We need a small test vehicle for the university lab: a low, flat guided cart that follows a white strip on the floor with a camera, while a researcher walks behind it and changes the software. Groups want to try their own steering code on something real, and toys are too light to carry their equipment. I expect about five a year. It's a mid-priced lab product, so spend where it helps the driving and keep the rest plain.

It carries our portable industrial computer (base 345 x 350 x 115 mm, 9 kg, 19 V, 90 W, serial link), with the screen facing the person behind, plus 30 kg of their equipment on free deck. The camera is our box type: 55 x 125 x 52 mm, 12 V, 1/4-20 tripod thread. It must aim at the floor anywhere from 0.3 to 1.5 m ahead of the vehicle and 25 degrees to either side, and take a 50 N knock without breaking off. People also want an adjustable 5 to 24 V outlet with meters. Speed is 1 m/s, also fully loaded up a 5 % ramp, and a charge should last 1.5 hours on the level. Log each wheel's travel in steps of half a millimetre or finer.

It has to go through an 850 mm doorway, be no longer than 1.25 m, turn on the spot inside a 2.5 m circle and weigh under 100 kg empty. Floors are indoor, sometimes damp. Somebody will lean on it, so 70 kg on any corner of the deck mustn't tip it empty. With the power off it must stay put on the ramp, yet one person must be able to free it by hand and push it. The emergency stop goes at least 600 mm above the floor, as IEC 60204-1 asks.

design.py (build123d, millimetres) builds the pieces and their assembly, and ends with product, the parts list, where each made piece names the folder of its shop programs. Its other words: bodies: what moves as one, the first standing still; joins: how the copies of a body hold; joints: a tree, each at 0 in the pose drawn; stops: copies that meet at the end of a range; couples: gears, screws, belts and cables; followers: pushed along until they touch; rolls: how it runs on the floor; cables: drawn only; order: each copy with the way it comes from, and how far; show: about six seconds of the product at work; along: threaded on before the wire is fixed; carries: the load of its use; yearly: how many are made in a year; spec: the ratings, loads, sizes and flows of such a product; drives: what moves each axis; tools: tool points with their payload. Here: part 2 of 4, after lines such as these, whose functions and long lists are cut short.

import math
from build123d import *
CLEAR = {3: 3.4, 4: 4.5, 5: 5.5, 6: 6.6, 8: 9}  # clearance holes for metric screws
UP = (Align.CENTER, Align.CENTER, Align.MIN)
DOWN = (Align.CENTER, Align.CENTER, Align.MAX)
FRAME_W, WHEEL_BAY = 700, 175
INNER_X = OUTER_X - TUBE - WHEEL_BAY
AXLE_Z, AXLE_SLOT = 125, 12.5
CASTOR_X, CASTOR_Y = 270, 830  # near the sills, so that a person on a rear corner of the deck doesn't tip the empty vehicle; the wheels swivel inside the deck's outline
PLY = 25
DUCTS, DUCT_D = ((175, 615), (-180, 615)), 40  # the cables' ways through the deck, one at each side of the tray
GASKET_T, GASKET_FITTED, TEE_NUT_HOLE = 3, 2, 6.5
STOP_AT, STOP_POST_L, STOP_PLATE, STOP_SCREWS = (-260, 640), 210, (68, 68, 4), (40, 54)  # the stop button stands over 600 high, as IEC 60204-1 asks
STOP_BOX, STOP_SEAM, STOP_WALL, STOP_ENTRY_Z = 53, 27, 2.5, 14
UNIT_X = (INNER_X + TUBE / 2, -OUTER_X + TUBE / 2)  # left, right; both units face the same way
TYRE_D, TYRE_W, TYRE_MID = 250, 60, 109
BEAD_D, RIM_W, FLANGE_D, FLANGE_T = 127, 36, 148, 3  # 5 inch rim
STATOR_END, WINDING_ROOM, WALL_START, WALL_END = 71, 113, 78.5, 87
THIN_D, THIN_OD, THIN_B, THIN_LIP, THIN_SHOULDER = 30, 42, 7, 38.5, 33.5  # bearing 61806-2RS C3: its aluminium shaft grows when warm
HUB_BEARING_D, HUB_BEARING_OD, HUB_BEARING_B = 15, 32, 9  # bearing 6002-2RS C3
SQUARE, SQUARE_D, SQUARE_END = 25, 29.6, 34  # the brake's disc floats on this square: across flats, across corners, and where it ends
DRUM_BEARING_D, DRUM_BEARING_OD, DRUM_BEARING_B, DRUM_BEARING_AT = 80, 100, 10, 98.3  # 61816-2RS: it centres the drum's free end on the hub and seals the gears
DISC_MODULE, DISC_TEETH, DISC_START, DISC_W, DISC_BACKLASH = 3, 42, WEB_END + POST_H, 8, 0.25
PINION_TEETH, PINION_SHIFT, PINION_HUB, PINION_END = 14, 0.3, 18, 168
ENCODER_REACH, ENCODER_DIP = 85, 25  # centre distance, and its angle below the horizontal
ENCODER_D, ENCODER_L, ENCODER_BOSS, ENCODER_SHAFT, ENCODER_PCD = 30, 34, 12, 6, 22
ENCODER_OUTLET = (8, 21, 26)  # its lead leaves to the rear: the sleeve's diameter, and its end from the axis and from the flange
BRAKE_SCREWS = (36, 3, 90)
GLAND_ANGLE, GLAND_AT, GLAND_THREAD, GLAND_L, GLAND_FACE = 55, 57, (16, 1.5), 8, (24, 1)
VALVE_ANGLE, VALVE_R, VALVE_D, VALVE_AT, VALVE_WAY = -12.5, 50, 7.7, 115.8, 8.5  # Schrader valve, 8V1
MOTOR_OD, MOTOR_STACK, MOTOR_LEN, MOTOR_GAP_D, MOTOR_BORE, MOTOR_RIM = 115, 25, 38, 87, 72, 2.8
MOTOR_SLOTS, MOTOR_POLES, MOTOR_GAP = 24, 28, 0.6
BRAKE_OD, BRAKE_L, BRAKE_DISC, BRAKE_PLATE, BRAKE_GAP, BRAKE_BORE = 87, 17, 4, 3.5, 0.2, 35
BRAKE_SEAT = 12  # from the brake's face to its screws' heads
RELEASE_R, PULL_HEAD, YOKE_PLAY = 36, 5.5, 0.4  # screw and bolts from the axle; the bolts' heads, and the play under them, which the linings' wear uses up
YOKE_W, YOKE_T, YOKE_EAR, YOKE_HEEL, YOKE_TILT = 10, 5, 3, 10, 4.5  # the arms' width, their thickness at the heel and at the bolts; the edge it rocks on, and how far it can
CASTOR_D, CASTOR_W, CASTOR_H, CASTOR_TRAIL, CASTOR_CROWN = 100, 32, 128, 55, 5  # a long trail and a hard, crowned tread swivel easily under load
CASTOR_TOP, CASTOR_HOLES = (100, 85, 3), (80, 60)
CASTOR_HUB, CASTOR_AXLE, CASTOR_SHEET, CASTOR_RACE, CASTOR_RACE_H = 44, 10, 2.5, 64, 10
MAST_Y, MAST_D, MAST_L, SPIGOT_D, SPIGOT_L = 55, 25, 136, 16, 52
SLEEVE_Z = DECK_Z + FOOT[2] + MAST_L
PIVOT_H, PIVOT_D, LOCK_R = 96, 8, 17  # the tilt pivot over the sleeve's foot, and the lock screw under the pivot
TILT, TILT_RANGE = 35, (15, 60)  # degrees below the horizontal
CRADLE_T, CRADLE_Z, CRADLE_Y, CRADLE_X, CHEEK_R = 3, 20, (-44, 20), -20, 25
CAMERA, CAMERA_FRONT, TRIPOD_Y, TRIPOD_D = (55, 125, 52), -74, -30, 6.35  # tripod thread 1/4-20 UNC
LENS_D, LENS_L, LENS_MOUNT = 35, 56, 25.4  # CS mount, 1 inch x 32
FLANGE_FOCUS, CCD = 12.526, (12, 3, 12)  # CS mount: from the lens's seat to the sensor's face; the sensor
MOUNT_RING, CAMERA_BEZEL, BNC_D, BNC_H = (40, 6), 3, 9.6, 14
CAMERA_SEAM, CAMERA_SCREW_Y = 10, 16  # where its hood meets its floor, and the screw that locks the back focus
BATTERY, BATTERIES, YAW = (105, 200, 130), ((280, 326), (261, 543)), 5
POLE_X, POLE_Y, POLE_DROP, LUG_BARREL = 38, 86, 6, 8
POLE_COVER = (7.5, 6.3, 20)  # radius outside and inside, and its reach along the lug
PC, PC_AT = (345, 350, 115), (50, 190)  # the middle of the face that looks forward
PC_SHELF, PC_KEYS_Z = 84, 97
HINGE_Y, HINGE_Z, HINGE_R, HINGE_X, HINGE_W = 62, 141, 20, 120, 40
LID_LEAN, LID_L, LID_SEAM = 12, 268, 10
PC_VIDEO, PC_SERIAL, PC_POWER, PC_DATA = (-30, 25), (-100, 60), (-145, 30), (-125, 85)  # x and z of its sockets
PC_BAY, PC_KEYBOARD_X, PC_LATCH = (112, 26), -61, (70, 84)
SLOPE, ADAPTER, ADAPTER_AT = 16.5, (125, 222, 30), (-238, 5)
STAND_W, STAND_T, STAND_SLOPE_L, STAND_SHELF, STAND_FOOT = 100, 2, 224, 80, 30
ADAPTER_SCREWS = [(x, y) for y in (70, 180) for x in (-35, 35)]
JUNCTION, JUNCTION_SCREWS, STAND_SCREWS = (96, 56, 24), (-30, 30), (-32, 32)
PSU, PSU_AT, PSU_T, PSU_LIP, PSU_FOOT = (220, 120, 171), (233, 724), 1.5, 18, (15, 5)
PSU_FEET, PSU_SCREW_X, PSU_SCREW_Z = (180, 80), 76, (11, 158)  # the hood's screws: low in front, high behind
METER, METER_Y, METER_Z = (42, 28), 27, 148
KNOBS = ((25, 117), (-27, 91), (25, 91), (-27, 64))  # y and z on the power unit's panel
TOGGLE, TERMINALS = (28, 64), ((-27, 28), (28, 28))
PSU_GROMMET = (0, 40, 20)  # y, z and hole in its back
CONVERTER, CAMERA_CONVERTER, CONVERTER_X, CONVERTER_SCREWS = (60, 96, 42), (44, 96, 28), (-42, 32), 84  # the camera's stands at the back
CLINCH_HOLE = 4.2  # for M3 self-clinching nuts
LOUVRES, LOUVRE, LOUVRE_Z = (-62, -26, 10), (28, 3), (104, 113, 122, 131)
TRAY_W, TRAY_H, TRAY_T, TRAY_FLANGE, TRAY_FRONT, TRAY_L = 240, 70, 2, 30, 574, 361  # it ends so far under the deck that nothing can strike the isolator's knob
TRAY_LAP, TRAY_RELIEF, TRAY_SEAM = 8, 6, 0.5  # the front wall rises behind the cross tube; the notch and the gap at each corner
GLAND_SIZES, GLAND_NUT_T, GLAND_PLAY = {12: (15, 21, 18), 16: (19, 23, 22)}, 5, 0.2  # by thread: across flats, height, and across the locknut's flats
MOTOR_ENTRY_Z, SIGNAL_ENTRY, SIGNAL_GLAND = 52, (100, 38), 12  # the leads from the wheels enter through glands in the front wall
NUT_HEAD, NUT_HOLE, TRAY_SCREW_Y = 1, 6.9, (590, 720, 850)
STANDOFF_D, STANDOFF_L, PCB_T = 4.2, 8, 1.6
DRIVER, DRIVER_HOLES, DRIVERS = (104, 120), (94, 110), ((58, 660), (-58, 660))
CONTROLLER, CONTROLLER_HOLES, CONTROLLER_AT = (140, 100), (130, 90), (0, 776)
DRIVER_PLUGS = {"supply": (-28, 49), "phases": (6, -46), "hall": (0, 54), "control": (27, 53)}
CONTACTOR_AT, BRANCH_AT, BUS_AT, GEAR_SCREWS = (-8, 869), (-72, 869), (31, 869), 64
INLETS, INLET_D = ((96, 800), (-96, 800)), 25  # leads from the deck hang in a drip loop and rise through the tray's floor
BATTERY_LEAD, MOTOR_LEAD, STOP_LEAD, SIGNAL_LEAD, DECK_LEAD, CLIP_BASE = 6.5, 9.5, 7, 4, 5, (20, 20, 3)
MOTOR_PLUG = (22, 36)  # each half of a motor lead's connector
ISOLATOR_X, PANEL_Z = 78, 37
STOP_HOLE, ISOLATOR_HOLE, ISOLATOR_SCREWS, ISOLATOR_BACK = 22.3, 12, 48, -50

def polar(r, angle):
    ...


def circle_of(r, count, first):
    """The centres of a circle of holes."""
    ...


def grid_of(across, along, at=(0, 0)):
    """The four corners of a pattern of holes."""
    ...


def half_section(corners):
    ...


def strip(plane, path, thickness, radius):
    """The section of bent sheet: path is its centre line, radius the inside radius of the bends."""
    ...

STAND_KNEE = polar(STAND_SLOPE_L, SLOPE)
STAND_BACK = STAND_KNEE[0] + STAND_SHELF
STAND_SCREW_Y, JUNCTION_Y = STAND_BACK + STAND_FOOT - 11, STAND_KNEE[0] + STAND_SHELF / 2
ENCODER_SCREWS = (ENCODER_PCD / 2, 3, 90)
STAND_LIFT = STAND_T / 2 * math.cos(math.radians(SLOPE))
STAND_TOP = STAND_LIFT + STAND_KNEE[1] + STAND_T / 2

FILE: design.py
STAND_PATH = [(0, STAND_LIFT), (STAND_KNEE[0], STAND_TOP - STAND_T / 2), (STAND_BACK, STAND_TOP - STAND_T / 2), (STAND_BACK, STAND_T / 2), (STAND_BACK + STAND_FOOT, STAND_T / 2)]
RAMP = Pos(0, 0, STAND_LIFT) * Rot(SLOPE, 0, 0) * Pos(0, 0, STAND_T / 2)


def make_adapter_stand():
    with BuildPart() as stand:
        extrude(strip(Plane.YZ, STAND_PATH, STAND_T, STAND_T), STAND_W / 2, both=True)
        with Locations(*[RAMP * Pos(*p) for p in ADAPTER_SCREWS], *[Pos(x, JUNCTION_Y, STAND_TOP) for x in JUNCTION_SCREWS]):
            Hole(CLEAR[3] / 2, 2 * STAND_T)
        with Locations(*[(x, STAND_SCREW_Y) for x in STAND_SCREWS]):
            Hole(CLEAR[4] / 2)
    return stand.part


CHASSIS = (PSU[0] - 4, PSU[1] - 2 * PSU_T, PSU[2] - PSU_T - 0.5)  # the hood stands 2 proud at each end
PANEL_W, LIP_L = CHASSIS[1] - 3, CHASSIS[0] - 16
POT_HOLE, TOGGLE_HOLE, TERMINAL_HOLE, METER_HOLE = 7.2, 12.2, 8, (METER[0] - 3, METER[1] - 3)
CONVERTER_SPOTS = [(x, side * CONVERTER_SCREWS / 2) for x in CONVERTER_X for side in (-1, 1)]
RELIEF = (3, 8)  # beside each lip: along the floor's edge, and across it, half of this into the floor
FASCIA_HOLES = ((KNOBS, POT_HOLE), ((TOGGLE,), TOGGLE_HOLE), (TERMINALS, TERMINAL_HOLE))


REAR_WALL = (CHASSIS[0] - 4, 10, PSU[2] - 2 * PSU_T - 0.5)  # its length, and from where to where it has it
HOOD_SCREWS = [(x, side, z) for side, z in zip((-1, 1), PSU_SCREW_Z) for x in (PSU_SCREW_X, -PSU_SCREW_X)]
LOUVRE_SPOTS = [(x, z) for x in LOUVRES for z in LOUVRE_Z]


def trough(wide, floor, first, last):
    """The centre line of a U whose legs end at the heights first and last."""
    half = (wide - PSU_T) / 2
    return [(-half, first), (-half, floor), (half, floor), (half, last)]


CHASSIS_ENDS = trough(CHASSIS[0], PSU_T / 2, CHASSIS[2], CHASSIS[2])
CHASSIS_LIPS = trough(CHASSIS[1], PSU_T / 2, PSU_LIP, REAR_WALL[2])
HOOD_PATH = trough(PSU[1], PSU[2] - PSU_T / 2, 0, PSU_SCREW_Z[1] - 8)


def make_power_unit_chassis():
    x, t = (CHASSIS[0] - PSU_T) / 2, PSU_T
    with BuildPart() as chassis:
        extrude(strip(Plane.XZ, CHASSIS_ENDS, t, t), PANEL_W / 2, both=True)
        with GridLocations(0, PANEL_W, 1, 2):
            Box(LIP_L + 2 * RELIEF[0], RELIEF[1], 2 * t, mode=Mode.SUBTRACT)
        extrude(strip(Plane.YZ, CHASSIS_LIPS, t, t), LIP_L / 2, both=True)
        with BuildSketch(Plane.XZ.offset(-CHASSIS[1] / 2)):
            with Locations((0, REAR_WALL[1])):
                Rectangle(REAR_WALL[0], REAR_WALL[2] - REAR_WALL[1], align=(Align.CENTER, Align.MIN))
        extrude(amount=t)
        with BuildSketch(Plane.XZ.offset(-CHASSIS[1] / 2)):
            with Locations(*LOUVRE_SPOTS):
                SlotOverall(*LOUVRE)
        extrude(amount=t, mode=Mode.SUBTRACT)
        with BuildSketch(Plane.YZ.offset(x)):
            with Locations((-METER_Y, METER_Z), (METER_Y, METER_Z)):
                Rectangle(*METER_HOLE)
            for spots, d in FASCIA_HOLES:
                with Locations(*spots):
                    Circle(d / 2)
        extrude(amount=t, both=True, mode=Mode.SUBTRACT)
        with Locations(Plane.YZ.offset(-x) * Pos(*PSU_GROMMET[:2])):
            Hole(PSU_GROMMET[2] / 2, t)
        with Locations(*grid_of(*PSU_FEET)):
            Hole(CLEAR[4] / 2)
        with Locations(*CONVERTER_SPOTS):
            Hole(CLINCH_HOLE / 2)
        with Locations(*[Pos(a, side * CHASSIS[1] / 2, z) * Rot(90, 0, 0) for a, side, z in HOOD_SCREWS]):
            Hole(CLINCH_HOLE / 2, 2 * t)
    return chassis.part


def make_power_unit_hood():
    with BuildPart() as hood:
        extrude(strip(Plane.YZ, HOOD_PATH, PSU_T, PSU_T), PSU[0] / 2, both=True)
        with BuildSketch(Plane.XZ):
            with Locations(*LOUVRE_SPOTS):
                SlotOverall(*LOUVRE)
        extrude(amount=PSU[1], mode=Mode.SUBTRACT)
        with Locations(*[Pos(x, side * PSU[1] / 2, z) * Rot(90, 0, 0) for x, side, z in HOOD_SCREWS]):
            Hole(CLEAR[3] / 2, 2 * PSU_T)
    return hood.part


STANDOFF_SPOTS = [p for at in DRIVERS for p in grid_of(*DRIVER_HOLES, at)] + grid_of(*CONTROLLER_HOLES, CONTROLLER_AT)
GEAR_SPOTS = [(x, y + side * GEAR_SCREWS / 2) for x, y in (CONTACTOR_AT, BRANCH_AT, BUS_AT) for side in (-1, 1)]
TRAY_SPOTS = [(side * INNER_X, y) for side in (1, -1) for y in TRAY_SCREW_Y]
TRAY_SIDE = [((TRAY_W - TRAY_T) / 2, TRAY_T / 2), ((TRAY_W - TRAY_T) / 2, TRAY_H - TRAY_T / 2), (TRAY_W / 2 + TRAY_FLANGE, TRAY_H - TRAY_T / 2)]
TRAY_HAT = [*[(-x, z) for x, z in TRAY_SIDE[::-1]], *TRAY_SIDE]
TRAY_ENDS = [(TRAY_T / 2, TRAY_H + TRAY_LAP), (TRAY_T / 2, TRAY_T / 2), (TRAY_L - TRAY_T / 2, TRAY_T / 2), (TRAY_L - TRAY_T / 2, TRAY_H)]
TRAY_FOLD_W, TRAY_PANEL_W = TRAY_W - 2 * TRAY_RELIEF, TRAY_W - 2 * (TRAY_T + TRAY_SEAM)  # an end wall at its bend, and above it
MOTOR_ENTRIES = [(x + DRIVER_PLUGS["phases"][0], MOTOR_ENTRY_Z) for x, _ in DRIVERS]
SIGNAL_ENTRIES = [(side * SIGNAL_ENTRY[0], SIGNAL_ENTRY[1]) for side in (1, -1)]
ENTRY_HOLES = ((MOTOR_ENTRIES, GLAND_THREAD[0] + GLAND_PLAY), (SIGNAL_ENTRIES, SIGNAL_GLAND + GLAND_PLAY))


def make_tray():
    """A pan that hangs under the inner rails; its front wall carries four glands, its rear wall the isolator.
    The upright seams and the two front notches are filled with sealant; the two rear notches stay open as drains."""
    t = TRAY_T
    with BuildPart() as tray:
        extrude(strip(Plane.XZ, TRAY_HAT, t, t), TRAY_L, dir=(0, 1, 0))
        with Locations((0, 0), (0, TRAY_L)):
            Box(TRAY_W, 2 * TRAY_RELIEF, 2 * TRAY_RELIEF, mode=Mode.SUBTRACT)
        extrude(strip(Plane.YZ, TRAY_ENDS, t, t), TRAY_FOLD_W / 2, both=True)
        for y, top in (TRAY_ENDS[0], TRAY_ENDS[-1]):
            with Locations((0, y, top)):
                Box(TRAY_PANEL_W, t, top - TRAY_RELIEF, align=DOWN)
        for spots, d in ((STANDOFF_SPOTS, STANDOFF_D), (GEAR_SPOTS, CLEAR[4]), (TRAY_SPOTS, CLEAR[6]), (INLETS, INLET_D)):
            with Locations(*[(a, b - TRAY_FRONT) for a, b in spots]):
                Hole(d / 2)
        for spots, d in ENTRY_HOLES:
            with Locations(*[Plane.XZ * Pos(*p) for p in spots]):
                Hole(d / 2, t)
        with BuildSketch(Plane.XZ.offset(t / 2 - TRAY_L)):
            with Locations((ISOLATOR_X, PANEL_Z)):
                Circle(ISOLATOR_HOLE / 2)
                with GridLocations(ISOLATOR_SCREWS, ISOLATOR_SCREWS, 2, 2):
                    Circle(CLEAR[4] / 2)
        extrude(amount=t, both=True, mode=Mode.SUBTRACT)
    return tray.part


def bare_board(size, holes):
    with BuildPart() as board:
        Box(*size, PCB_T, align=UP)
        with Locations(*grid_of(*holes)):
            Hole(3.2 / 2)
    return board.part


def make_driver_board():
    return bare_board(DRIVER, DRIVER_HOLES)


def make_controller_board():
    return bare_board(CONTROLLER, CONTROLLER_HOLES)


# ---------------------------------------------------------------- bought: drive parts

def turned(corners):
    with BuildPart() as part:
        revolve(half_section(corners), Axis.Z)
    return part.part


def ring(bore, outside, height, edge=0.3):
    return turned([(bore, 0, edge), (outside, 0, edge), (outside, height, edge), (bore, height, edge)])


TYRE_CROWN = [(FLANGE_D / 2 + 0.5, RIM_W / 2), (79, 23), (87, 28), (97, TYRE_W / 2), (109, 27), (118, 19.5), (123.3, 10)]
AIR_R, AIR_HALF, BEAD_W = 95, 23.5, 6.5  # the air space: radius of its middle, and of its section


def air_space(inset):
    """The section of the room between tyre and rim, less a margin."""
    foot, half, r = BEAD_D / 2 + inset, RIM_W / 2 - BEAD_W - inset, AIR_HALF - inset
    x, y = polar(r, 115)
    with BuildSketch(Plane.XZ) as sketch:
        with BuildLine():
            Polyline((AIR_R + x, y), (foot, half), (foot, -half), (AIR_R + x, -y))
            ThreePointArc((AIR_R + x, -y), (AIR_R + r, 0), (AIR_R + x, y))
        make_face()
    return sketch.sketch


def make_tyre():
    bead, crown = BEAD_D / 2, [*[(r, -z) for r, z in TYRE_CROWN], (TYRE_D / 2, 0), *TYRE_CROWN[::-1]]
    with BuildPart() as tyre:
        with BuildSketch(Plane.XZ):
            with BuildLine():
                tread = Spline(*crown)
                Polyline(crown[-1], (bead, RIM_W / 2), (bead, -RIM_W / 2), crown[0])
            make_face()
            for k in range(-3, 4):  # grooves between the ribs
                along = 0.5 + k * 8.5 / tread.length
                with Locations(Location(tread @ along, (0, 0, math.degrees(math.atan2((tread % along).Y, (tread % along).X))))):
                    Rectangle(2.4, 5, mode=Mode.SUBTRACT)
            with Locations(*[(r, side * z) for r, z in TYRE_CROWN[2:5:2] for side in (-1, 1)]):  # two raised rings on each sidewall
                Circle(1)
        revolve(axis=Axis.Z)
        revolve(air_space(0), Axis.Z, mode=Mode.SUBTRACT)
    return tyre.part


def make_inner_tube():
    """Its bent valve lies along +y."""
    z, stem, neck = VALVE_AT - TYRE_MID, BEAD_D / 2 - VALVE_R + 3.5, 5.4
    with BuildPart() as tube:
        revolve(air_space(0.2), Axis.Z)
        with Locations(Plane.ZX.offset(VALVE_R) * Pos(z, 0)):
            Cylinder(neck / 2, stem, align=UP)
        with Locations((0, VALVE_R, z - neck / 2 - 0.3)):
            Cylinder(VALVE_D / 2, 26, align=UP)
        revolve(air_space(1.7), Axis.Z, mode=Mode.SUBTRACT)
        with Locations(Plane.ZX.offset(VALVE_R) * Pos(z, 0)):
            Cylinder(0.8, stem + 1, align=UP, mode=Mode.SUBTRACT)
        with Locations((0, VALVE_R, z - 1.5)):
            Cylinder(1, 26, align=UP, mode=Mode.SUBTRACT)
    return tube.part


def make_stator_stack():
    with BuildPart() as stack:
        Cylinder(MOTOR_OD / 2, MOTOR_STACK, align=UP)
        Hole(MOTOR_GAP_D / 2)
        with PolarLocations(MOTOR_GAP_D / 2, MOTOR_SLOTS):
            Box(2.4, 1.2, MOTOR_STACK, align=UP, mode=Mode.SUBTRACT)  # slot mouths between the teeth
    return stack.part


OVERHANG = (MOTOR_LEN - MOTOR_STACK) / 2
COIL_R = (MOTOR_GAP_D / 2 + 1.3, MOTOR_OD / 2 - MOTOR_RIM)


def make_stator_windings():
    with BuildPart() as windings:
        with Locations((0, 0, -OVERHANG), (0, 0, MOTOR_STACK)):
            Cylinder(COIL_R[1], OVERHANG, align=UP)
        Hole(COIL_R[0])
        ends = windings.edges().filter_by(GeomType.CIRCLE).group_by(Axis.Z)
        chamfer(ends[0] + ends[-1], OVERHANG * 0.3)
        with Locations((0, 0, -OVERHANG), (0, 0, MOTOR_STACK + OVERHANG)):
            with PolarLocations(sum(COIL_R) / 2, MOTOR_SLOTS):
                Box(14, 1.3, OVERHANG * 1.5, mode=Mode.SUBTRACT)  # between the coils
    return windings.part


def make_rotor_ring():
    outer = MOTOR_GAP_D / 2 - MOTOR_GAP
    with BuildPart() as rotor:
        with Locations((0, 0, MOTOR_STACK / 2)):
            Cylinder(outer, MOTOR_STACK + 4)  # the magnets stand 2 out at each end
            Hole(MOTOR_BORE / 2)
            with PolarLocations(outer, MOTOR_POLES):
                Box(7.5, 0.5, MOTOR_STACK + 4, mode=Mode.SUBTRACT)
    return rotor.part


def make_hall_board():
    top, mid = MOTOR_STACK + OVERHANG, sum(COIL_R) / 2
    with BuildPart() as board:
        with BuildSketch(Plane.XY.offset(top)):
            SlotArc(CenterArc((0, 0), mid - 2, -45, 90), 7.6)
        extrude(amount=1.2)
        with Locations((0, 0, MOTOR_STACK + 0.2)):
            with PolarLocations(MOTOR_GAP_D / 2 + 0.65, 3, -240 / MOTOR_POLES, 720 / MOTOR_POLES):
                Box(1, 2.8, OVERHANG + 0.6, align=UP)  # sensors, 120 electrical degrees apart
        with Locations(*[(mid, k * 3.2, top) for k in (-1, 0, 1)]):
            Cylinder(1.3, 5, align=UP)  # ends of the phase leads
    return board.part


PULL_BOLTS, YOKE_TOP = [(-RELEASE_R, 0), (RELEASE_R, 0)], BRAKE_L + YOKE_EAR


def make_brake_body():
    """Origin of the brake's parts: the shield's friction face; z points to the cap, y down. Coil and springs lie inside."""
    low = BRAKE_DISC + BRAKE_PLATE + BRAKE_GAP
    with BuildPart() as body:
        with Locations((0, 0, low)):
            Cylinder(BRAKE_OD / 2, BRAKE_L - low, align=UP)
        chamfer(body.edges().group_by(Axis.Z)[-1], 0.8)
        with PolarLocations(BRAKE_SCREWS[0], BRAKE_SCREWS[1], -BRAKE_SCREWS[2]):
            Cylinder(4, low, align=UP)  # spacer sleeves
            with Locations((0, 0, BRAKE_L)):
                CounterBoreHole(4.3 / 2, 4, BRAKE_L - BRAKE_SEAT)
        Hole(BRAKE_BORE / 2)
        with Locations(*PULL_BOLTS):
            Hole(CLEAR[3] / 2)
    return body.part


def make_brake_plate():
    with BuildPart() as plate:
        with Locations((0, 0, BRAKE_DISC)):
            Cylinder(BRAKE_OD / 2 - 0.5, BRAKE_PLATE, align=UP)
        Hole(BRAKE_BORE / 2)
        with PolarLocations(BRAKE_SCREWS[0], BRAKE_SCREWS[1], -BRAKE_SCREWS[2]):
            Hole(4.1)
        with Locations(*[(*p, YOKE_TOP + YOKE_PLAY) for p in PULL_BOLTS]):
            Cylinder(3 / 2, YOKE_TOP + YOKE_PLAY - BRAKE_DISC, align=DOWN)
            Cylinder(PULL_HEAD / 2, 1.5, align=UP)
    return plate.part


def make_brake_rotor():
    """Lined on both faces; it slides on the rotor shaft's square, 3 clear of either end."""
    with BuildPart() as rotor:
        Cylinder(BRAKE_SCREWS[0] - 5, BRAKE_DISC, align=UP)
        Box(SQUARE + 0.2, SQUARE + 0.2, 3 * BRAKE_DISC, mode=Mode.SUBTRACT)
    return rotor.part


def make_brake_yoke():
    """A rocker, thickest over its heel."""
    ear, tail, back = -YOKE_W, RELEASE_R + YOKE_W, BRAKE_L + YOKE_T
    rise = (tail - YOKE_HEEL) * math.tan(math.radians(YOKE_TILT))
    with BuildPart() as yoke:
        with BuildSketch(Plane.YZ):
            with BuildLine():
                Polyline((ear, BRAKE_L), (YOKE_HEEL, BRAKE_L), (tail, BRAKE_L + rise), (tail, back), (YOKE_HEEL - 2, back), (PULL_HEAD / 2 + 1, YOKE_TOP), (ear, YOKE_TOP), close=True)
            make_face()
        extrude(amount=tail, both=True)
        with BuildSketch():
            for bolt in PULL_BOLTS:
                SlotCenterPoint((bolt[0] / 2, RELEASE_R / 2), bolt, YOKE_W)
            with Locations(*PULL_BOLTS):
                Circle(3.8 / 2, mode=Mode.SUBTRACT)
        extrude(amount=2 * BRAKE_L, mode=Mode.INTERSECT)
    return yoke.part


# Sealed ball bearings: bore, outside, width, the diameters of the two lands, and the balls' size and number
ROTOR_BEARING = (THIN_D, THIN_OD, THIN_B, 34.2, 37.8, 3, 22)
HUB_BEARING = (HUB_BEARING_D, HUB_BEARING_OD, HUB_BEARING_B, 20.4, 26.6, 4.8, 9)
DRUM_BEARING = (DRUM_BEARING_D, DRUM_BEARING_OD, DRUM_BEARING_B, 87, 93, 5.5, 30)


def bearing_ring(bearing, outer):
    bore, outside, wide, low, high, ball, _ = bearing
    small, large = (high, outside) if outer else (bore, low)
    with BuildPart() as race:
        revolve(half_section([(small, 0, 0.3), (large, 0, 0.3), (large, wide, 0.3), (small, wide, 0.3)]), Axis.Z)
        with Locations((0, 0, wide / 2)):
            Torus((bore + outside) / 4, ball / 2 + 0.06, mode=Mode.SUBTRACT)
        if outer:
            add(bearing_seals(bearing), mode=Mode.SUBTRACT)
    return race.part


def bearing_balls(bearing):
    bore, outside, wide, _, _, ball, count = bearing
    pitch = (bore + outside) / 4
    with BuildPart() as balls:
        with BuildSketch(Plane.XZ):  # cage
            with Locations((pitch, wide / 2 + 0.2 * ball)):
                Rectangle(0.35 * ball, 0.8 * ball)
        revolve(axis=Axis.Z)
        with Locations((0, 0, wide / 2)):
            with PolarLocations(pitch, count):
                Sphere(ball / 2)
    return balls.part


def bearing_seals(bearing):
    """A rubber lip at each face; it sits in a groove of the outer ring and runs on the inner."""
    _, _, wide, low, high, _, _ = bearing
    with BuildPart() as seals:
        with Locations((0, 0, 0.9), (0, 0, wide - 0.9)):
            Cylinder(high / 2 + 0.5, 0.7)
        Hole(low / 2)
    return seals.part


def make_encoder_body():
    with BuildPart() as body:
        Cylinder(ENCODER_D / 2, ENCODER_L, align=UP)
        fillet(body.edges().group_by(Axis.Z)[-1], 1.5)
        Cylinder(ENCODER_BOSS / 2, 3, align=DOWN)
        with Locations(Plane.YZ * Pos(0, ENCODER_OUTLET[2])):
            Cylinder(ENCODER_OUTLET[0] / 2, ENCODER_OUTLET[1], align=UP)
        Hole(ENCODER_SHAFT / 2 + 0.03, 16)
        with Locations(*circle_of(*ENCODER_SCREWS)):
            Hole(3 / 2, 6)
    return body.part


def make_encoder_shaft():
    out = WHEEL_BAY - DISC_START - 1
    with BuildPart() as shaft:
        with Locations((0, 0, -out)):
            Cylinder(ENCODER_SHAFT / 2, out + 15.9, align=UP)
        with Locations((ENCODER_SHAFT / 2, 0, -out)):
            Box(1, ENCODER_SHAFT, 16, align=UP, mode=Mode.SUBTRACT)  # flat
    return shaft.part


def gland(lead, d=GLAND_THREAD[0]):
    """With a metric thread of 1.5 pitch, its seal drawn tight on a lead."""
    flats, high, _ = GLAND_SIZES[d]
    bore, dome = d - 5, flats + 1.5
    with BuildPart() as part:
        revolve(half_section([(bore, -GLAND_L), (d, -GLAND_L, 0.6), (d, 7.5), (dome, 7.5), (dome, high - 6), (flats - 4, high), (lead + 0.2, high), (lead + 0.2, 12), (bore, 12)]), Axis.Z)
        with BuildSketch():
            RegularPolygon(flats / 2, 6, major_radius=False)
            Circle(d / 2 - 2, mode=Mode.SUBTRACT)
        extrude(amount=5.5)
    return part.part


def gland_nut(d):
    return hexagon(GLAND_SIZES[d][2], GLAND_NUT_T, None, d)


def motor_connector(socket):
    """One half of a keyed round connector; it lies along z, and the halves meet at z = 0."""
    d, long = MOTOR_PLUG
    mouth = [(0, 10), (d - 6, 10), (d - 6, 0), (d, 0, 0.5), (d, 24, 0.5)] if socket else [(0, -9.8), (d - 6.2, -9.8, 0.5), (d - 6.2, 0), (d + 1, 0, 0.3), (d + 1, 14, 0.3), (d, 14), (d, 24, 0.5)]
    return turned([*mouth, (d - 5, 24), (MOTOR_LEAD + 3, long), (0, long)])


def make_castor_top():
    floor = CASTOR_TOP[2] + CASTOR_RACE_H + CASTOR_SHEET
    with BuildPart() as top:
        Box(*CASTOR_TOP, align=DOWN)
        fillet(top.edges().filter_by(Axis.Z), 7.5)
        with GridLocations(*CASTOR_HOLES, 2, 2):
            Hole(CLEAR[8] / 2)
        revolve(half_section([(0, -CASTOR_TOP[2]), (46, -CASTOR_TOP[2]), (59, -7.5), (12, -7.5), (12, -floor - 0.2), (18, -floor - 0.2), (12, -floor - 3.2), (0, -floor - 3.2)]),
            Axis.Z)  # upper race and king pin
    return top.part


CASTOR_AXLE_AT = (-CASTOR_TRAIL, CASTOR_D / 2 - CASTOR_H)


def make_castor_fork():
    top = -CASTOR_TOP[2] - CASTOR_RACE_H
    x, z = (CASTOR_HUB + CASTOR_SHEET) / 2, top - CASTOR_SHEET / 2
    with BuildPart() as fork:
        extrude(strip(Plane.YZ, [(-x, -CASTOR_H), (-x, z), (x, z), (x, -CASTOR_H)], CASTOR_SHEET, 1.5 * CASTOR_SHEET), CASTOR_D, both=True)
        with BuildSketch(Plane.XZ):
            with Locations(CASTOR_AXLE_AT):
                Circle(1.3 * CASTOR_AXLE)
            with Locations((0, top - CASTOR_RACE_H / 2)):
                Rectangle(CASTOR_RACE, CASTOR_RACE_H)
            make_hull()
        extrude(amount=CASTOR_D, both=True, mode=Mode.INTERSECT)
        with Locations((0, 0, top)):  # lower race
            Cone(CASTOR_RACE / 2, 0.46 * CASTOR_RACE, 0.5 * CASTOR_RACE_H, align=UP)
        Hole(CASTOR_AXLE / 2 + 1.1, 3 * CASTOR_RACE_H)
        with Locations(Plane.XZ * Pos(*CASTOR_AXLE_AT)):
            Cylinder(CASTOR_AXLE / 2, CASTOR_HUB + 21)
        for side in (-1, 1):  # bolt head and nut
            with BuildSketch(Plane.XZ.offset(side * (CASTOR_HUB / 2 + CASTOR_SHEET))):
                with Locations(CASTOR_AXLE_AT):
                    RegularPolygon(8, 6, major_radius=False)
            extrude(amount=side * 6.5)
    return fork.part

def make_castor_wheel():
    half = [(CASTOR_AXLE + 0.2, CASTOR_HUB / 2 - 0.2), (22, CASTOR_HUB / 2 - 0.2), (22, 6.4), (66, 6.4), (66, 15), (76, 15), (76, CASTOR_W / 2), (CASTOR_D - 2 * CASTOR_CROWN, CASTOR_W / 2)]
    side = [(CASTOR_AXLE_AT[0] + d / 2, y) for d, y in half]
    with BuildPart() as wheel:
        with BuildSketch(Plane.XY.offset(CASTOR_AXLE_AT[1])):
            with BuildLine():
                flanks = Polyline(*side[::-1], *[(x, -y) for x, y in side])
                ThreePointArc(flanks @ 0, (CASTOR_AXLE_AT[0] + CASTOR_D / 2, 0), flanks @ 1)
            make_face()
        revolve(axis=Axis((CASTOR_AXLE_AT[0], 0, CASTOR_AXLE_AT[1]), (0, 1, 0)))
    return wheel.part


# ---------------------------------------------------------------- bought: camera

def make_camera_case():
    """Origin: under the middle of the front face; the camera looks along -y."""
    wide, long, high = CAMERA
    tripod = TRIPOD_Y - CAMERA_FRONT
    with BuildPart() as case:
        with BuildSketch(Plane.XZ):
            with Locations((0, high / 2)):
                RectangleRounded(wide, high, 2.5)
        extrude(amount=-long)
        with Locations((0, long / 2, high / 2)):
            Box(wide - 3, long - 8, high - 3, mode=Mode.SUBTRACT)
        with BuildSketch(Plane.XZ.offset(-CAMERA_BEZEL), Plane.XZ.offset(CAMERA_BEZEL - long)):  # seams between the sleeve and its end plates
            with Locations((0, high / 2)):
                Rectangle(wide, high)
                RectangleRounded(wide - 1, high - 1, 2, mode=Mode.SUBTRACT)
        extrude(amount=0.25, both=True, mode=Mode.SUBTRACT)
        with Locations((-wide / 2, long / 2, CAMERA_SEAM), (wide / 2, long / 2, CAMERA_SEAM)):
            Box(1, long - 2 * CAMERA_BEZEL, 0.5, mode=Mode.SUBTRACT)
        with Locations((0, CAMERA_SCREW_Y, high)):  # a slotted head, sunk in its hood
            Hole(2.5, 0.8)
            Cylinder(2, 0.8, align=DOWN)
            Box(4, 0.6, 1, mode=Mode.SUBTRACT)
        with Locations((0, tripod, 0)):  # tripod sockets, below and above
            Cylinder(7, 9, align=UP)
            Hole(TRIPOD_D / 2, 7.5)
        with Locations((0, tripod, high)):
            Cylinder(7, 9, align=DOWN)
            Hole(TRIPOD_D / 2, 7.5)
        with Locations(Plane.XZ * Pos(0, high / 2)):
            Cylinder(MOUNT_RING[0] / 2, MOUNT_RING[1], align=UP)
            Hole(LENS_MOUNT / 2, MOUNT_RING[1] + 1)
        with Locations(Plane.XZ.offset(-long) * Pos(0, high / 2 + BNC_H)):  # video socket
            Cylinder(BNC_D / 2, 14, align=DOWN)
        with Locations((10, long, 12)):  # supply terminals
            Box(14, 10, 9)
    return case.part


def make_camera_boards():
    """Sensor board, and the power and video boards behind it on spacers."""
    sensor = FLANGE_FOCUS - MOUNT_RING[1] + CCD[1] / 2
    with BuildPart() as boards:
        with Locations(*[(0, y, CAMERA[2] / 2) for y in (sensor + 2, 28, 62)]):
            Box(44, 1.6, 42)
        with Locations((0, sensor, CAMERA[2] / 2)):
            Box(*CCD)
        with BuildSketch(Plane.XZ.offset(-4)):
            with Locations(*grid_of(36, 34, (0, CAMERA[2] / 2))):
                Circle(2)
        extrude(amount=-60)
    return boards.part


def make_lens_barrel():
    return turned([(20, -4), (LENS_MOUNT, -4), (LENS_MOUNT, 0), (LENS_D - 3, 0, 0.5), (LENS_D - 3, 6), (LENS_D, 6, 0.5), (LENS_D, 20, 0.5), (LENS_D - 4, 20), (LENS_D - 4, 26),
                   (LENS_D - 1, 26, 0.5), (LENS_D - 1, 38, 0.5), (LENS_D - 4, 38), (LENS_D - 4, 42), (LENS_D, 42, 0.5), (LENS_D, LENS_L, 0.8), (LENS_D - 4, LENS_L),
                   (26, LENS_L - 7), (26, LENS_L - 12), (20, LENS_L - 12)])


def make_lens_glass():
    with BuildPart() as glass:
        with BuildSketch(Plane.XZ):
            with BuildLine():
                Polyline((0, 7), (0, 0), (13, 0), (13, 4))
                RadiusArc((0, 7), (13, 4), 30)
            make_face()
        revolve(axis=Axis.Z)
    return glass.part


BNC_L = 36


def make_bnc_plug():
    return turned([(BNC_D, 0), (14.5, 0, 0.5), (14.5, 13, 0.5), (10, 13), (10, 22), (7, BNC_L), (0, BNC_L), (0, 12), (BNC_D, 12)])


def make_tripod_screw():
    with BuildPart() as screw:
        revolve(half_section([(0, -8), (TRIPOD_D, -8, 0.6), (TRIPOD_D, 0), (12, 0, 0.5), (12, 5, 0.5), (0, 5)]), Axis.Z)
        with Locations((0, 0, 5)):
            Box(16, 1.6, 3, mode=Mode.SUBTRACT)  # coin slot
    return screw.part


def make_pivot_screw():
    """DIN 923 M6 x 3; origin: the face of its shoulder."""
    top = CRADLE_T + 0.15
    with BuildPart() as screw:
        revolve(half_section([(0, -9), (6, -9, 0.6), (6, 0), (PIVOT_D, 0), (PIVOT_D, top), (13, top), (13, top + 3.1, 0.8), (0, top + 3.1)]), Axis.Z)
        with Locations((0, 0, top + 3.1)):
            Box(14, 1.6, 3.2, mode=Mode.SUBTRACT)
    return screw.part


def make_thumb_screw():
    with BuildPart() as screw:
        revolve(half_section([(0, -12), (6, -12, 0.6), (6, 0), (12, 0), (12, 10), (24, 10, 0.5), (24, 15, 0.5), (0, 15)]), Axis.Z)
        with Locations((0, 0, 12.5)):
            with PolarLocations(12, 36):
                Box(0.7, 0.7, 5, rotation=(0, 0, 45), mode=Mode.SUBTRACT)  # knurl
    return screw.part


# ---------------------------------------------------------------- bought: equipment on the deck

def block(wide, long, high, corner, edge=0):
    with BuildPart() as part:
        Box(wide, long, high, align=UP)
        fillet(part.edges().filter_by(Axis.Z), corner)
        if edge:
            fillet(part.edges().group_by(Axis.Z)[-1], edge)
    return part.part


POLE_Z = BATTERY[2] - POLE_DROP + 2


def make_battery():
    wide, long, high = BATTERY
    with BuildPart() as battery:
        add(block(wide - 2, long - 2, high - 12, 4))
        with Locations((0, 0, high - 12)):
            add(block(wide, long, 10, 5, 1.5))  # lid
        with Locations((0, -12, high - 2)):
            add(block(wide - 16, long - 42, 2, 4))  # cover over the six cells' valves
        with Locations((-POLE_X - 6, POLE_Y + 6, high - POLE_DROP), (POLE_X + 6, POLE_Y + 6, high - POLE_DROP)):
            Box(56, 36, POLE_DROP, align=UP, mode=Mode.SUBTRACT)
        with Locations((-POLE_X, POLE_Y, POLE_Z), (POLE_X, POLE_Y, POLE_Z)):
            Cylinder(6, 2, align=DOWN)
            Hole(5 / 2, 11)  # M5 poles
    return battery.part


def make_cable_lug():
    """Ring on z = 0, barrel along -x."""
    with BuildPart() as lug:
        with BuildSketch():
            SlotCenterPoint((-5, 0), (0, 0), 10)
        extrude(amount=1)
        Hole(5.3 / 2)
        with Locations(Plane.YZ.offset(-9) * Pos(0, LUG_BARREL / 2)):
            Cylinder(LUG_BARREL / 2, 11, align=DOWN)
    return lug.part


def make_pole_cover():
    """Origin as the lug's. Pushed down over the bolt, it grips the lug's barrel; its foot stays clear of the battery."""
    outer, inner, reach = POLE_COVER
    foot, grip = -1.5, LUG_BARREL / 2
    with BuildPart() as cover:
        for r, top, mode in ((outer, LUG_BARREL + 1.5, Mode.ADD), (inner, 1.2, Mode.SUBTRACT)):
            with BuildSketch(Plane.XY.offset(foot)):
                Circle(r)
                Rectangle(reach, 2 * r, align=(Align.MAX, Align.CENTER))
            extrude(amount=top - foot, mode=mode)
        Cylinder(inner - 0.5, 5.5, align=UP, mode=Mode.SUBTRACT)  # room for the bolt's head
        with BuildSketch(Plane.YZ):
            SlotCenterPoint((0, -grip), (0, grip), LUG_BARREL)
        extrude(amount=-reach, mode=Mode.SUBTRACT)
    return cover.part


def make_computer_base():
    """Origin: under the middle of the face with the sockets, which looks forward."""
    wide, long, high = PC
    with BuildPart() as base:
        with Locations((0, long / 2, 0)):
            add(block(wide, long, high, 12, 5))
        with Locations((0, PC_SHELF, PC_KEYS_Z)):
            Box(wide, long, high, align=(Align.CENTER, Align.MIN, Align.MIN), mode=Mode.SUBTRACT)
        with Locations((0, long - 85, PC_KEYS_Z)):
            Box(wide - 30, 140, 10, align=DOWN, mode=Mode.SUBTRACT)  # keyboard well
        with BuildSketch(Plane.XY.offset(9)):  # seam above the bottom pan
            with Locations((0, long / 2)):
                Rectangle(wide, long)
                RectangleRounded(wide - 3, long - 3, 10.5, mode=Mode.SUBTRACT)
        extrude(amount=2, mode=Mode.SUBTRACT)
        with BuildSketch(Plane.XZ):  # bays for sockets, and the seam beside the drive bay
            with Locations(PC_BAY):
                RectangleRounded(82, 22, 3)
            with Locations((-48, PC_VIDEO[1])):
                RectangleRounded(70, 20, 3)
            with Locations((-123, 58)):
                RectangleRounded(68, 84, 3)
            with Locations((58, 60)):
                Rectangle(2, 98)
            with Locations(PC_LATCH):  # the drive bay's catch, in its recess
                RectangleRounded(12, 18, 2)
                RectangleRounded(7, 11, 1, mode=Mode.SUBTRACT)
        extrude(amount=-4, mode=Mode.SUBTRACT)
        with Locations(Plane.XZ.offset(-4) * Pos(*PC_VIDEO)):
            Cylinder(BNC_D / 2, 16, align=UP)
        with BuildSketch(Plane.YZ.offset(-wide / 2)):  # air outlet
            with Locations((200, 52)):
                with GridLocations(9, 0, 14, 1):
                    Rectangle(4, 50)
        extrude(amount=4, mode=Mode.SUBTRACT)
        for x in (-HINGE_X, HINGE_X):
            with BuildSketch(Plane.YZ.offset(x)):
                SlotCenterPoint((HINGE_Y, HINGE_Z - 15), (HINGE_Y, HINGE_Z), 2 * HINGE_R - 12)
            extrude(amount=HINGE_W / 2, both=True)
            with Locations(Plane.YZ.offset(x) * Pos(HINGE_Y, HINGE_Z)):
                Cylinder(5, HINGE_W + 24)
    return base.part


def make_computer_sockets():
    """Two bright plates: one with two 9-way D sockets, one with a 15-way; each socket has two jack posts."""
    x, z = PC_BAY
    plates = (((x, z), 78), ((PC_KEYBOARD_X, PC_VIDEO[1]), 40))
    sockets = (((x - 20, z), 19), ((x + 20, z), 19), ((PC_KEYBOARD_X, PC_VIDEO[1]), 24))
    with BuildPart() as panel:
        with BuildSketch(Plane.XZ.offset(-1)):
            for middle, wide in plates:
                with Locations(middle):
                    Rectangle(wide, 17)
        extrude(amount=-3)
        for middle, wide in sockets:
            with BuildSketch(Plane.XZ.offset(-1)) as mouth:
                with Locations(middle):
                    Trapezoid(wide, 10, 80, rotation=180)
                fillet(mouth.vertices(), 2)
            extrude(amount=-2.5, mode=Mode.SUBTRACT)
            with BuildSketch(Plane.XZ.offset(-1)):
                with Locations(middle):
                    with GridLocations(wide + 8, 0, 2, 1):
                        RegularPolygon(2.5, 6)
            extrude(amount=3)
    return panel.part


def make_computer_keyboard():
    with BuildPart() as keys:
        Box(PC[0] - 32, 138, 5, align=UP)
        with Locations((0, 0, 5)):
            with GridLocations(20.5, 22, 15, 6):
                Box(18, 18, 4.5, align=UP)
    return keys.part


SCREEN_FOOT, SCREEN_TOP = (44, 78), (23, LID_L)  # the lid's screen side: from the hinge toward the screen, and up the lid
SCREEN = Plane((0, (SCREEN_FOOT[0] + SCREEN_TOP[0]) / 2, (SCREEN_FOOT[1] + SCREEN_TOP[1]) / 2), x_dir=(-1, 0, 0),
    z_dir=(0, SCREEN_TOP[1] - SCREEN_FOOT[1], SCREEN_FOOT[0] - SCREEN_TOP[0]))


def make_computer_lid():
    """Origin: the middle of the hinge; z runs up the lid."""
    drop = HINGE_Z - PC[2]
    heel = Vector(-19, -drop).rotate(Axis.Z, -LID_LEAN)  # it rests on the base when the lid is wide open
    with BuildPart() as lid:
        with BuildSketch(Plane.YZ) as side:
            with BuildLine():
                Polyline(heel, (0, -HINGE_R), (HINGE_R, 0), (HINGE_R, 19), (SCREEN_FOOT[0], 38), SCREEN_FOOT, SCREEN_TOP, (-13, LID_L), (-13, 27), (-17, 24), close=True)
            make_face()
            fillet(side.vertices().group_by(Axis.Y)[-1], 5)
            Circle(HINGE_R + 0.01)
        extrude(amount=PC[0] / 2, both=True)
        with BuildSketch(Plane.XZ.offset(13)) as foot:  # raised field on its back
            with Locations((0, 140)):
                RectangleRounded(PC[0] - 30, 222, 8)
        with BuildSketch(Plane.XZ.offset(17)):
            with Locations((0, 140)):
                RectangleRounded(PC[0] - 46, 206, 6)
        loft()
        with BuildSketch(Plane.XZ.offset(-LID_SEAM)):  # seam between its back and its front shell
            with Locations((0, 2 * HINGE_R)):
                Rectangle(PC[0], LID_L, align=(Align.CENTER, Align.MIN))
                Rectangle(PC[0] - 3, LID_L - 2 * HINGE_R - 1.5, align=(Align.CENTER, Align.MIN), mode=Mode.SUBTRACT)
        extrude(amount=1.5, mode=Mode.SUBTRACT)
        with Locations(SCREEN):
            Box(PC[0] - 60, 170, 6, mode=Mode.SUBTRACT)
        with Locations((-HINGE_X, 0, 0), (HINGE_X, 0, 0)):
            with Locations((0, 0, 16)):
                Box(HINGE_W + 0.4, 70, 60, align=DOWN, mode=Mode.SUBTRACT)
            Cylinder(5.05, HINGE_W + 25, rotation=(0, 90, 0), mode=Mode.SUBTRACT)
    return lid.part


def make_computer_screen():
    return block(PC[0] - 61, 169, 2, 1)


def make_adapter():
    """Origin: under the middle of its front edge."""
    wide, long, high = ADAPTER
    with BuildPart() as box:
        with Locations((0, long / 2, 0)):
            add(block(wide, long, high, 7, 3))
        with BuildSketch(Plane.YZ):  # its top falls away to the front edge
            with BuildLine():
                Polyline((0, high - 5), (36, high), (0, high), close=True)
            make_face()
        extrude(amount=wide, both=True, mode=Mode.SUBTRACT)
        with BuildSketch(Plane.XY.offset(high * 0.6)):  # seam of the two shells
            with Locations((0, long / 2)):
                Rectangle(wide, long - 30)
                Rectangle(wide - 1.6, long - 30, mode=Mode.SUBTRACT)
        extrude(amount=1, mode=Mode.SUBTRACT)
        with BuildSketch(Plane.XZ):
            with Locations((14, 17)):
                RectangleRounded(58, 9, 2)
                with GridLocations(8, 0, 6, 1):  # bars of the air inlet
                    Rectangle(1.5, 9, mode=Mode.SUBTRACT)
            with Locations((-46, 17)):
                RectangleRounded(12, 7, 2)
        extrude(amount=-6, mode=Mode.SUBTRACT)
        with Locations(*ADAPTER_SCREWS):
            Hole(3 / 2, 6)
    return box.part


def make_junction_box():
    with BuildPart() as box:
        add(block(*JUNCTION, 6, 3))
        with Locations(*[(x, 0) for x in JUNCTION_SCREWS]):
            Hole(3 / 2, 6)
    return box.part


def make_data_plug():
    """A 25-way D plug in its hood, lying flat; the cable leaves at -x."""
    with BuildPart() as plug:
        with BuildSketch() as hood:
            Polygon((-36, -7), (-20, -9), (-4, -26), (24, -26), (24, 26), (-4, 26), (-20, 9), (-36, 7), align=None)
            fillet(hood.vertices(), 3)
        extrude(amount=18)
        chamfer(plug.edges().group_by(Axis.Z)[-1], 2)
        with Locations((24, 0, 9)):
            Box(14, 39, 8)
        with Locations((10, -23, 9), (10, 23, 9)):
            Cylinder(2, 44, rotation=(0, 90, 0))  # jack screws
    return plug.part


def make_charge_plug():
    """A plug with two poles and a pilot contact, lying flat; the cable leaves at +y."""
    with BuildPart() as plug:
        add(block(34, 56, 17, 6, 4))
        with Locations((-8, -28, 8.5), (8, -28, 8.5)):
            Cylinder(3, 16, rotation=(90, 0, 0))  # shrouds round its contacts
        with Locations(Plane.XZ.offset(28) * Pos(0, 8.5)):  # the pilot lies sunk between them
            Hole(1.5, 10)
    return plug.part


def make_round_plug():
    return turned([(0, 3), (11, 3), (11, 0), (13, 0), (13, 9), (19, 9, 1), (19, 30), (9, 52), (0, 52)])


def make_meter():
    with BuildPart() as meter:
        add(block(*METER, 2.5, 1.5))
        with Locations((0, 0, 2.5)):
            Box(METER[0] - 6, METER[1] - 7, 1.6, mode=Mode.SUBTRACT)
        Box(METER_HOLE[0] - 0.2, METER_HOLE[1] - 0.2, 22, align=DOWN)
        with BuildSketch(Plane.XZ):  # barbs behind the panel
            for side in (-1, 1):
                edge = side * (METER_HOLE[0] / 2 - 0.1)
                with BuildLine():
                    Polyline((edge, -PSU_T), (edge + side * 0.7, -PSU_T), (edge, -10), close=True)
                make_face()
        extrude(amount=4, both=True)
    return meter.part


def make_potentiometer_body():
    with BuildPart() as body:
        revolve(half_section([(0, -8.5), (16.5, -8.5, 0.5), (16.5, 0), (7, 0), (7, 7), (6.06, 7), (6.06, -4), (0, -4)]), Axis.Z)
        with Locations((0, -11, -2)):
            Box(15, 13, 1.2)  # lugs
    return body.part


def make_potentiometer_shaft():
    with BuildPart() as shaft:
        with Locations((0, 0, -3.9)):
            Cylinder(3, 18.9, align=UP)
        with Locations((0, -3, 8)):
            Box(6, 3, 7, align=UP, mode=Mode.SUBTRACT)  # flat
    return shaft.part


def make_knob():
    with BuildPart() as knob:
        revolve(half_section([(12.5, 0), (19, 0), (19, 3), (16, 4), (15, 15, 1), (0, 15), (0, 12.5), (6, 12.5), (6, 5), (12.5, 5)]), Axis.Z)
        with Locations((0, -3, 6)):
            Box(6, 3, 7, align=UP)  # bears on the shaft's flat
        with Locations((0, 0, 5)):
            with PolarLocations(8.4, 12):
                Cylinder(1.1, 10, align=UP, mode=Mode.SUBTRACT)  # flutes
    return knob.part


TOGGLE_PIVOT, TOGGLE_TILT, TOGGLE_BACK = 7.8, 13, 28


def make_toggle_body():
    """Origin: the back of the panel."""
    with BuildPart() as body:
        Box(29, 17.5, 20, align=DOWN)
        revolve(half_section([(0, 0), (12, 0), (12, 12, 0.8), (8.74, 12), (8.74, 3), (0, 3)]), Axis.Z)
        with GridLocations(9.5, 0, 2, 1):
            Box(0.8, 6.3, TOGGLE_BACK, align=DOWN)  # terminals
    return body.part


def make_toggle_lever():
    """Origin: its pivot."""
    with BuildPart() as lever:
        revolve(half_section([(0, -4), (3.2, -4), (7, -2.5), (8.6, 0), (7, 2.5), (4, 3.8), (6, 20), (3.6, 21.7), (0, 21.7)]), Axis.Z)
    return lever.part


def make_binding_post():
    return turned([(0, -18), (4, -18), (4, -PSU_T), (TERMINAL_HOLE - 0.1, -PSU_T), (TERMINAL_HOLE - 0.1, 0), (11, 0), (11, 3), (6, 3), (6, 5), (10, 5, 0.5), (10, 21, 1), (4, 21),
        (4, 6), (0, 6)])


def make_binding_post_nut():
    return turned([(4, 0), (11, 0), (11, 1.5), (7.5, 1.5), (7.5, 4.7), (4, 4.7)])


def converter(wide, long, high):
    with BuildPart() as unit:
        Box(wide, long, 3, align=UP)
        Box(wide, long - 24, high, align=UP)
        with Locations((0, 0, high)):
            with GridLocations(7, 0, wide // 7, 1):
                Box(4, long, 14, align=DOWN, mode=Mode.SUBTRACT)  # fins
        with GridLocations(0, CONVERTER_SCREWS, 1, 2):
            Hole(CLEAR[3] / 2)
    return unit.part


def make_power_unit_grommet():
    hole, t = PSU_GROMMET[2], PSU_T
    return turned([(hole - 5, -t - 2), (hole + 5, -t - 2, 0.8), (hole + 5, -t), (hole, -t), (hole, 0), (hole + 5, 0), (hole + 5, 2, 0.8), (hole - 5, 2)])


def make_tray_grommet():
    """A snap bushing: its flange lies on z = 0, and its slit skirt catches under the sheet."""
    d, t = INLET_D, TRAY_T
    with BuildPart() as bushing:
        revolve(half_section([(d - 3, -11), (d - 1, -11), (d + 1.2, -t - 0.1), (d - 0.1, -t - 0.1), (d - 0.1, 0), (d + 4, 0), (d + 4, 1.6, 0.5), (d - 3, 1.6, 0.8)]), Axis.Z)
        with Locations((0, 0, -1)):
            with PolarLocations(0, 4, angular_range=180):
                Box(2 * d, 1.5, 10, align=DOWN, mode=Mode.SUBTRACT)
    return bushing.part


def make_deck_grommet():
    return turned([(35.6, -PLY - 2), (DUCT_D - 0.2, -PLY - 2, 1), (DUCT_D - 0.2, 0), (48, 0), (48, 2.5, 1), (35.6, 2.5, 1)])


# ---------------------------------------------------------------- bought: switchgear

def switchgear(wide, long, high, studs):
    """A moulded body on a base with two M4 inserts, with terminal studs on top."""
    with BuildPart() as unit:
        add(block(wide, GEAR_SCREWS + 14, 8, 4))
        add(block(wide, long, high, 4, 2))
        with Locations(*[(x, y, high) for x, y in studs]):
            Cylinder(2.5, 8, align=UP)
        with GridLocations(0, GEAR_SCREWS, 1, 2):
            Hole(4 / 2)
    return unit.part


CONTACTOR, CONTACTOR_STUDS = (40, 50, 38), ((0, 16), (0, -16), (-13, -6), (-13, 6))
BRANCH, BRANCH_WAYS = (70, 52, 20), ("charging", "right drive", "left drive", "logic", "equipment")
BRANCH_STUDS = [(13 * (k - 2), y) for k in range(len(BRANCH_WAYS)) for y in (18, -18)]  # in and out of each fuse
BUS, BUS_STUDS = (20, 52, 14), ((0, -18), (0, -6), (0, 6), (0, 18))
FUSE, FUSE_BASE = (24, 52, 30), 4


def make_main_fuse():
    """A holder whose lid covers the fuse and both its studs."""
    with BuildPart() as holder:
        add(block(FUSE[0], GEAR_SCREWS + 14, FUSE_BASE, 4))
        add(block(FUSE[0] - 2, FUSE[1] - 2, FUSE[2] / 2, 3))
        with Locations((0, 0, FUSE[2] / 2)):
            add(block(*FUSE[:2], FUSE[2] / 2, 4, 2))
        with GridLocations(0, GEAR_SCREWS, 1, 2):
            Hole(CLEAR[4] / 2)
    return holder.part


def make_stop_box():
    side = STOP_PLATE[0]
    with BuildPart() as box:
        add(block(side, side, STOP_SEAM, 5))
        with Locations((0, 0, STOP_WALL)):
            add(block(side - 2 * STOP_WALL, side - 2 * STOP_WALL, STOP_SEAM, 3), mode=Mode.SUBTRACT)
        with Locations(*grid_of(*STOP_SCREWS)):  # blind inserts
            Cylinder(5, 11, align=UP)
            Hole(5 / 2, 9)
        with Locations(Plane.YZ.offset(side / 2) * Pos(0, STOP_ENTRY_Z)):
            Cylinder(GLAND_THREAD[0] / 2 + 3, GLAND_L, align=DOWN)
            Hole(GLAND_THREAD[0] / 2, GLAND_L + 1)
    return box.part


def make_stop_box_lid():
    """Origin: the middle of its top."""
    side, high = STOP_PLATE[0], STOP_BOX - STOP_SEAM
    with BuildPart() as lid:
        with Locations((0, 0, -high)):
            add(block(side, side, high, 5, 2))
            add(block(side - 2 * STOP_WALL, side - 2 * STOP_WALL, high - STOP_WALL, 3), mode=Mode.SUBTRACT)
        Hole(STOP_HOLE / 2)
    return lid.part


def make_stop_body():
    return turned([(0, -13), (22, -13), (22, 0), (29.5, 0), (29.5, 11, 1), (18.3, 11), (18.3, 5), (0, 5)])


def make_stop_head():
    with BuildPart() as head:
        with Locations((0, 0, 20)):
            Cylinder(20, 19, align=UP)
        fillet(head.edges().group_by(Axis.Z)[-1], 9.5)
        with Locations((0, 0, 10.2)):
            Cylinder(9, 12, align=UP)
    return head.part


def make_stop_nut():
    with BuildPart() as nut:
        with Locations((0, 0, -STOP_WALL - 3)):
            Cylinder(14.5, 6)
            with PolarLocations(14.5, 12):
                Hole(1.45)
            Hole(11)
    return nut.part


def make_stop_contacts():
    with BuildPart() as contacts:
        with Locations((0, 0, -13)):
            Box(29.5, 29.5, 6, align=DOWN)
            with GridLocations(10, 0, 2, 1):
                Box(9.7, 38, 34, align=DOWN)
    return contacts.part


def make_isolator_plate():
    with BuildPart() as plate:
        add(block(64, 64, 6, 3, 1))
        with Locations((0, 0, 6)):
            CounterBoreHole(5, 19.5, 1.5)  # the knob's seat
            with GridLocations(ISOLATOR_SCREWS, ISOLATOR_SCREWS, 2, 2):
                CounterBoreHole(4.2 / 2, 4.1, 2.5)
    return plate.part


def make_isolator_body():
    with BuildPart() as body:
        with Locations((0, 0, ISOLATOR_BACK)):
            add(block(58, 58, -ISOLATOR_BACK - TRAY_T, 4))
        Hole(4, TRAY_T + 6.5)
        with Locations((0, 0, -7)):
            Cylinder(6, 2.2, mode=Mode.SUBTRACT)  # for the spindle's collar
        with GridLocations(ISOLATOR_SCREWS, ISOLATOR_SCREWS, 2, 2):
            Hole(4 / 2, 14)
    return body.part


def make_isolator_spindle():
    with BuildPart() as spindle:
        revolve(half_section([(0, -8), (11.6, -8), (11.6, -6), (7.8, -6), (7.8, 5), (0, 5)]), Axis.Z)
        with Locations((0, 0, 5)):
            Box(5, 5, 10, align=UP)
    return spindle.part


def make_isolator_knob():
    with BuildPart() as knob:
        revolve(half_section([(0, 5), (38, 5), (38, 9.3), (0, 9.3)]), Axis.Z)
        with BuildSketch(Plane.XY.offset(9)):
            SlotOverall(44, 10.3, rotation=90)
        extrude(amount=23, taper=3)
        fillet(knob.edges().group_by(Axis.Z)[-1], 1)
        Box(4.96, 4.96, 15, align=UP, mode=Mode.SUBTRACT)  # grips the spindle's square
    return knob.part


# ---------------------------------------------------------------- bought: fasteners

def keyed(corners, key, top, depth):
    """A screw with a hexagon socket."""
    with BuildPart() as screw:
        revolve(half_section(corners), Axis.Z)
        with BuildSketch(Plane.XY.offset(top)):
            RegularPolygon(key / 2, 6, major_radius=False)
        extrude(amount=-depth, mode=Mode.SUBTRACT)
    return screw.part


def shank(d, length, to=0):
    return [(0, -length), (d, -length, min(0.12 * d, 0.6)), (d, to)]


def cap_screw(d, length):
    head, key = {3: (5.5, 2.5), 4: (7, 3), 5: (8.5, 4), 6: (10, 5)}[d]
    return keyed([*shank(d, length), (head, 0), (head, d, 0.1 * d), (0, d)], key, d, 0.55 * d)


def button_screw(d, length):
    high = 0.55 * d
    return keyed([*shank(d, length), (1.9 * d, 0), (1.9 * d, 0.15 * high), (1.72 * d, 0.4 * high), (1.3 * d, 0.78 * high), (0.8 * d, high), (0, high)], 0.6 * d, high, 0.6 * high)


def countersunk_screw(d, length):
    return keyed([*shank(d, length, -0.62 * d), (2.24 * d, 0), (0, 0)], 0.6 * d, 0, 0.44 * d)


def set_screw(d, length):
    return keyed([*shank(d, length), (0, 0)], d / 2, 0, 0.65 * d)


def crossed(corners, d, top):
    """A screw with a cross recess."""
    with BuildPart() as screw:
        revolve(half_section(corners), Axis.Z)
        with Locations((0, 0, top)):
            Box(d, 0.2 * d, 0.8 * d, mode=Mode.SUBTRACT)
            Box(0.2 * d, d, 0.8 * d, mode=Mode.SUBTRACT)
    return screw.part


def pan_screw(d, length):
    return crossed([*shank(d, length), (1.87 * d, 0), (1.87 * d, 0.36 * d), (1.07 * d, 0.8 * d), (0, 0.8 * d)], d, 0.8 * d)


def tapping_screw(d, length):
    return crossed([(0, -length), (0.2 * d, -length), (d, 0.8 * d - length), (d, 0), (1.9 * d, 0), (1.9 * d, 0.48 * d), (1.25 * d, 0.83 * d), (0, 0.83 * d)], d, 0.83 * d)


def wood_screw(d, length):
    return crossed([(0, -length), (0.3, -length), (d, 1.2 * d - length), (d, -d / 2), (2 * d, 0), (0, 0)], d, 0)


def hexagon(flats, high, corners, bore=0, bore_depth=None):
    """A hexagon standing on z = 0, with a turned part, and a thread through it or into its top."""
    with BuildPart() as part:
        with BuildSketch():
            RegularPolygon(flats / 2, 6, major_radius=False)
        extrude(amount=high)
        if corners:
            revolve(half_section(corners), Axis.Z)
        if bore:
            with Locations((0, 0, high)):
                Hole(bore / 2, bore_depth)
    return part.part


def hex_bolt(d, length):
    return hexagon(*{5: (8, 3.5), 8: (13, 5.3)}[d], [*shank(d, length), (0, 0)])


def lock_nut(d):
    flats, high, collar = {4: (7, 3.2, 5), 8: (13, 6.8, 9.2), 12: (18, 10.8, 14.4)}[d]
    return hexagon(flats, high, [(0, high), (0.94 * flats, high), (0.8 * flats, collar), (0, collar)], d)


def washer(d):
    bore, outside, thick = {4: (4.3, 9, 0.8), 5: (5.3, 10, 1), 12: (13, 24, 2.5)}[d]
    return turned([(bore, 0), (outside, 0), (outside, thick), (bore, thick)])


def dowel(d, length):
    return turned([(0, 0), (d, 0, 0.4), (d, length, 0.4), (0, length)])


def make_clinch_nut():
    return turned([(3, -0.9), (CLINCH_HOLE, -0.9), (CLINCH_HOLE, 0), (6.3, 0), (6.3, 1.5), (3, 1.5)])


def clip_height(lead):
    return CLIP_BASE[2] + lead / 2 + 0.5


def lead_clip(lead):
    """An adhesive base with a tie drawn tight round a lead that runs along y."""
    with BuildPart() as clip:
        add(block(*CLIP_BASE, 2))
        with Locations(Pos(0, 0, clip_height(lead)) * Rot(90, 0, 0)):
            Cylinder(lead / 2 + 1.2, 3.6)
            Cylinder(lead / 2, 4, mode=Mode.SUBTRACT)
    return clip.part


def p_clip(d, wide, t, reach, hole):
    """Drawn shut round a socket or a lead that lies along y; its two legs lie on z = 0."""
    r = d / 2
    with BuildPart() as clip:
        with BuildSketch(Plane.XZ):
            with Locations((0, r + t)):
                Circle(r + t)
            Rectangle(reach + wide / 2, 2 * t, align=Align.MIN)
            with Locations((0, r + t)):
                Circle(r, mode=Mode.SUBTRACT)
        extrude(amount=wide / 2, both=True)
        with Locations((reach, 0)):
            Hole(hole / 2, 4 * t)
    return clip.part


def o_ring(bore, cord):
    with BuildPart() as seal:
        Torus((bore + cord) / 2, cord / 2)
    return seal.part


def make_tee_nut():
    """M5 x 8; its flange lies on the wood at z = 0."""
    return turned([(5, -6.8), (TEE_NUT_HOLE, -6.8, 0.3), (TEE_NUT_HOLE, 0), (17, 0), (17, 1.2), (5, 1.2)])


def make_rivet_nut():
    return turned([(5, -12), (NUT_HOLE, -12, 0.4), (NUT_HOLE, 0), (10, 0), (10, NUT_HEAD), (5.6, NUT_HEAD), (5.6, -6.5), (5, -6.5)])


# ---------------------------------------------------------------- places

FLIP = Rot(180, 0, 0)
UNITS = [Plane((x, 0, AXLE_Z), x_dir=(0, 1, 0), z_dir=(1, 0, 0)).location for x in UNIT_X]
MOTOR = Rot(0, 0, GLAND_ANGLE) * Pos(0, 0, STATOR_END) * FLIP
PINION_PHASE = 180 - ENCODER_DIP + 180 / PINION_TEETH - ENCODER_DIP * DISC_TEETH / PINION_TEETH
CASTORS = [Pos(x, CASTOR_Y, CASTOR_H) * Rot(0, 0, -90) for x in (CASTOR_X, -CASTOR_X)]
HEAD = Pos(0, MAST_Y, SLEEVE_Z)
CRADLE = HEAD * Pos(0, 0, PIVOT_H) * Rot(TILT, 0, 0)
CAM = CRADLE * Pos(0, CAMERA_FRONT, CRADLE_Z)
LENS = CAM * Pos(0, -MOUNT_RING[1], CAMERA[2] / 2) * Rot(90, 0, 0)
CAM_PLUG = CAM * Pos(0, CAMERA[1] + 2, CAMERA[2] / 2 + BNC_H) * Rot(-90, 0, 0)
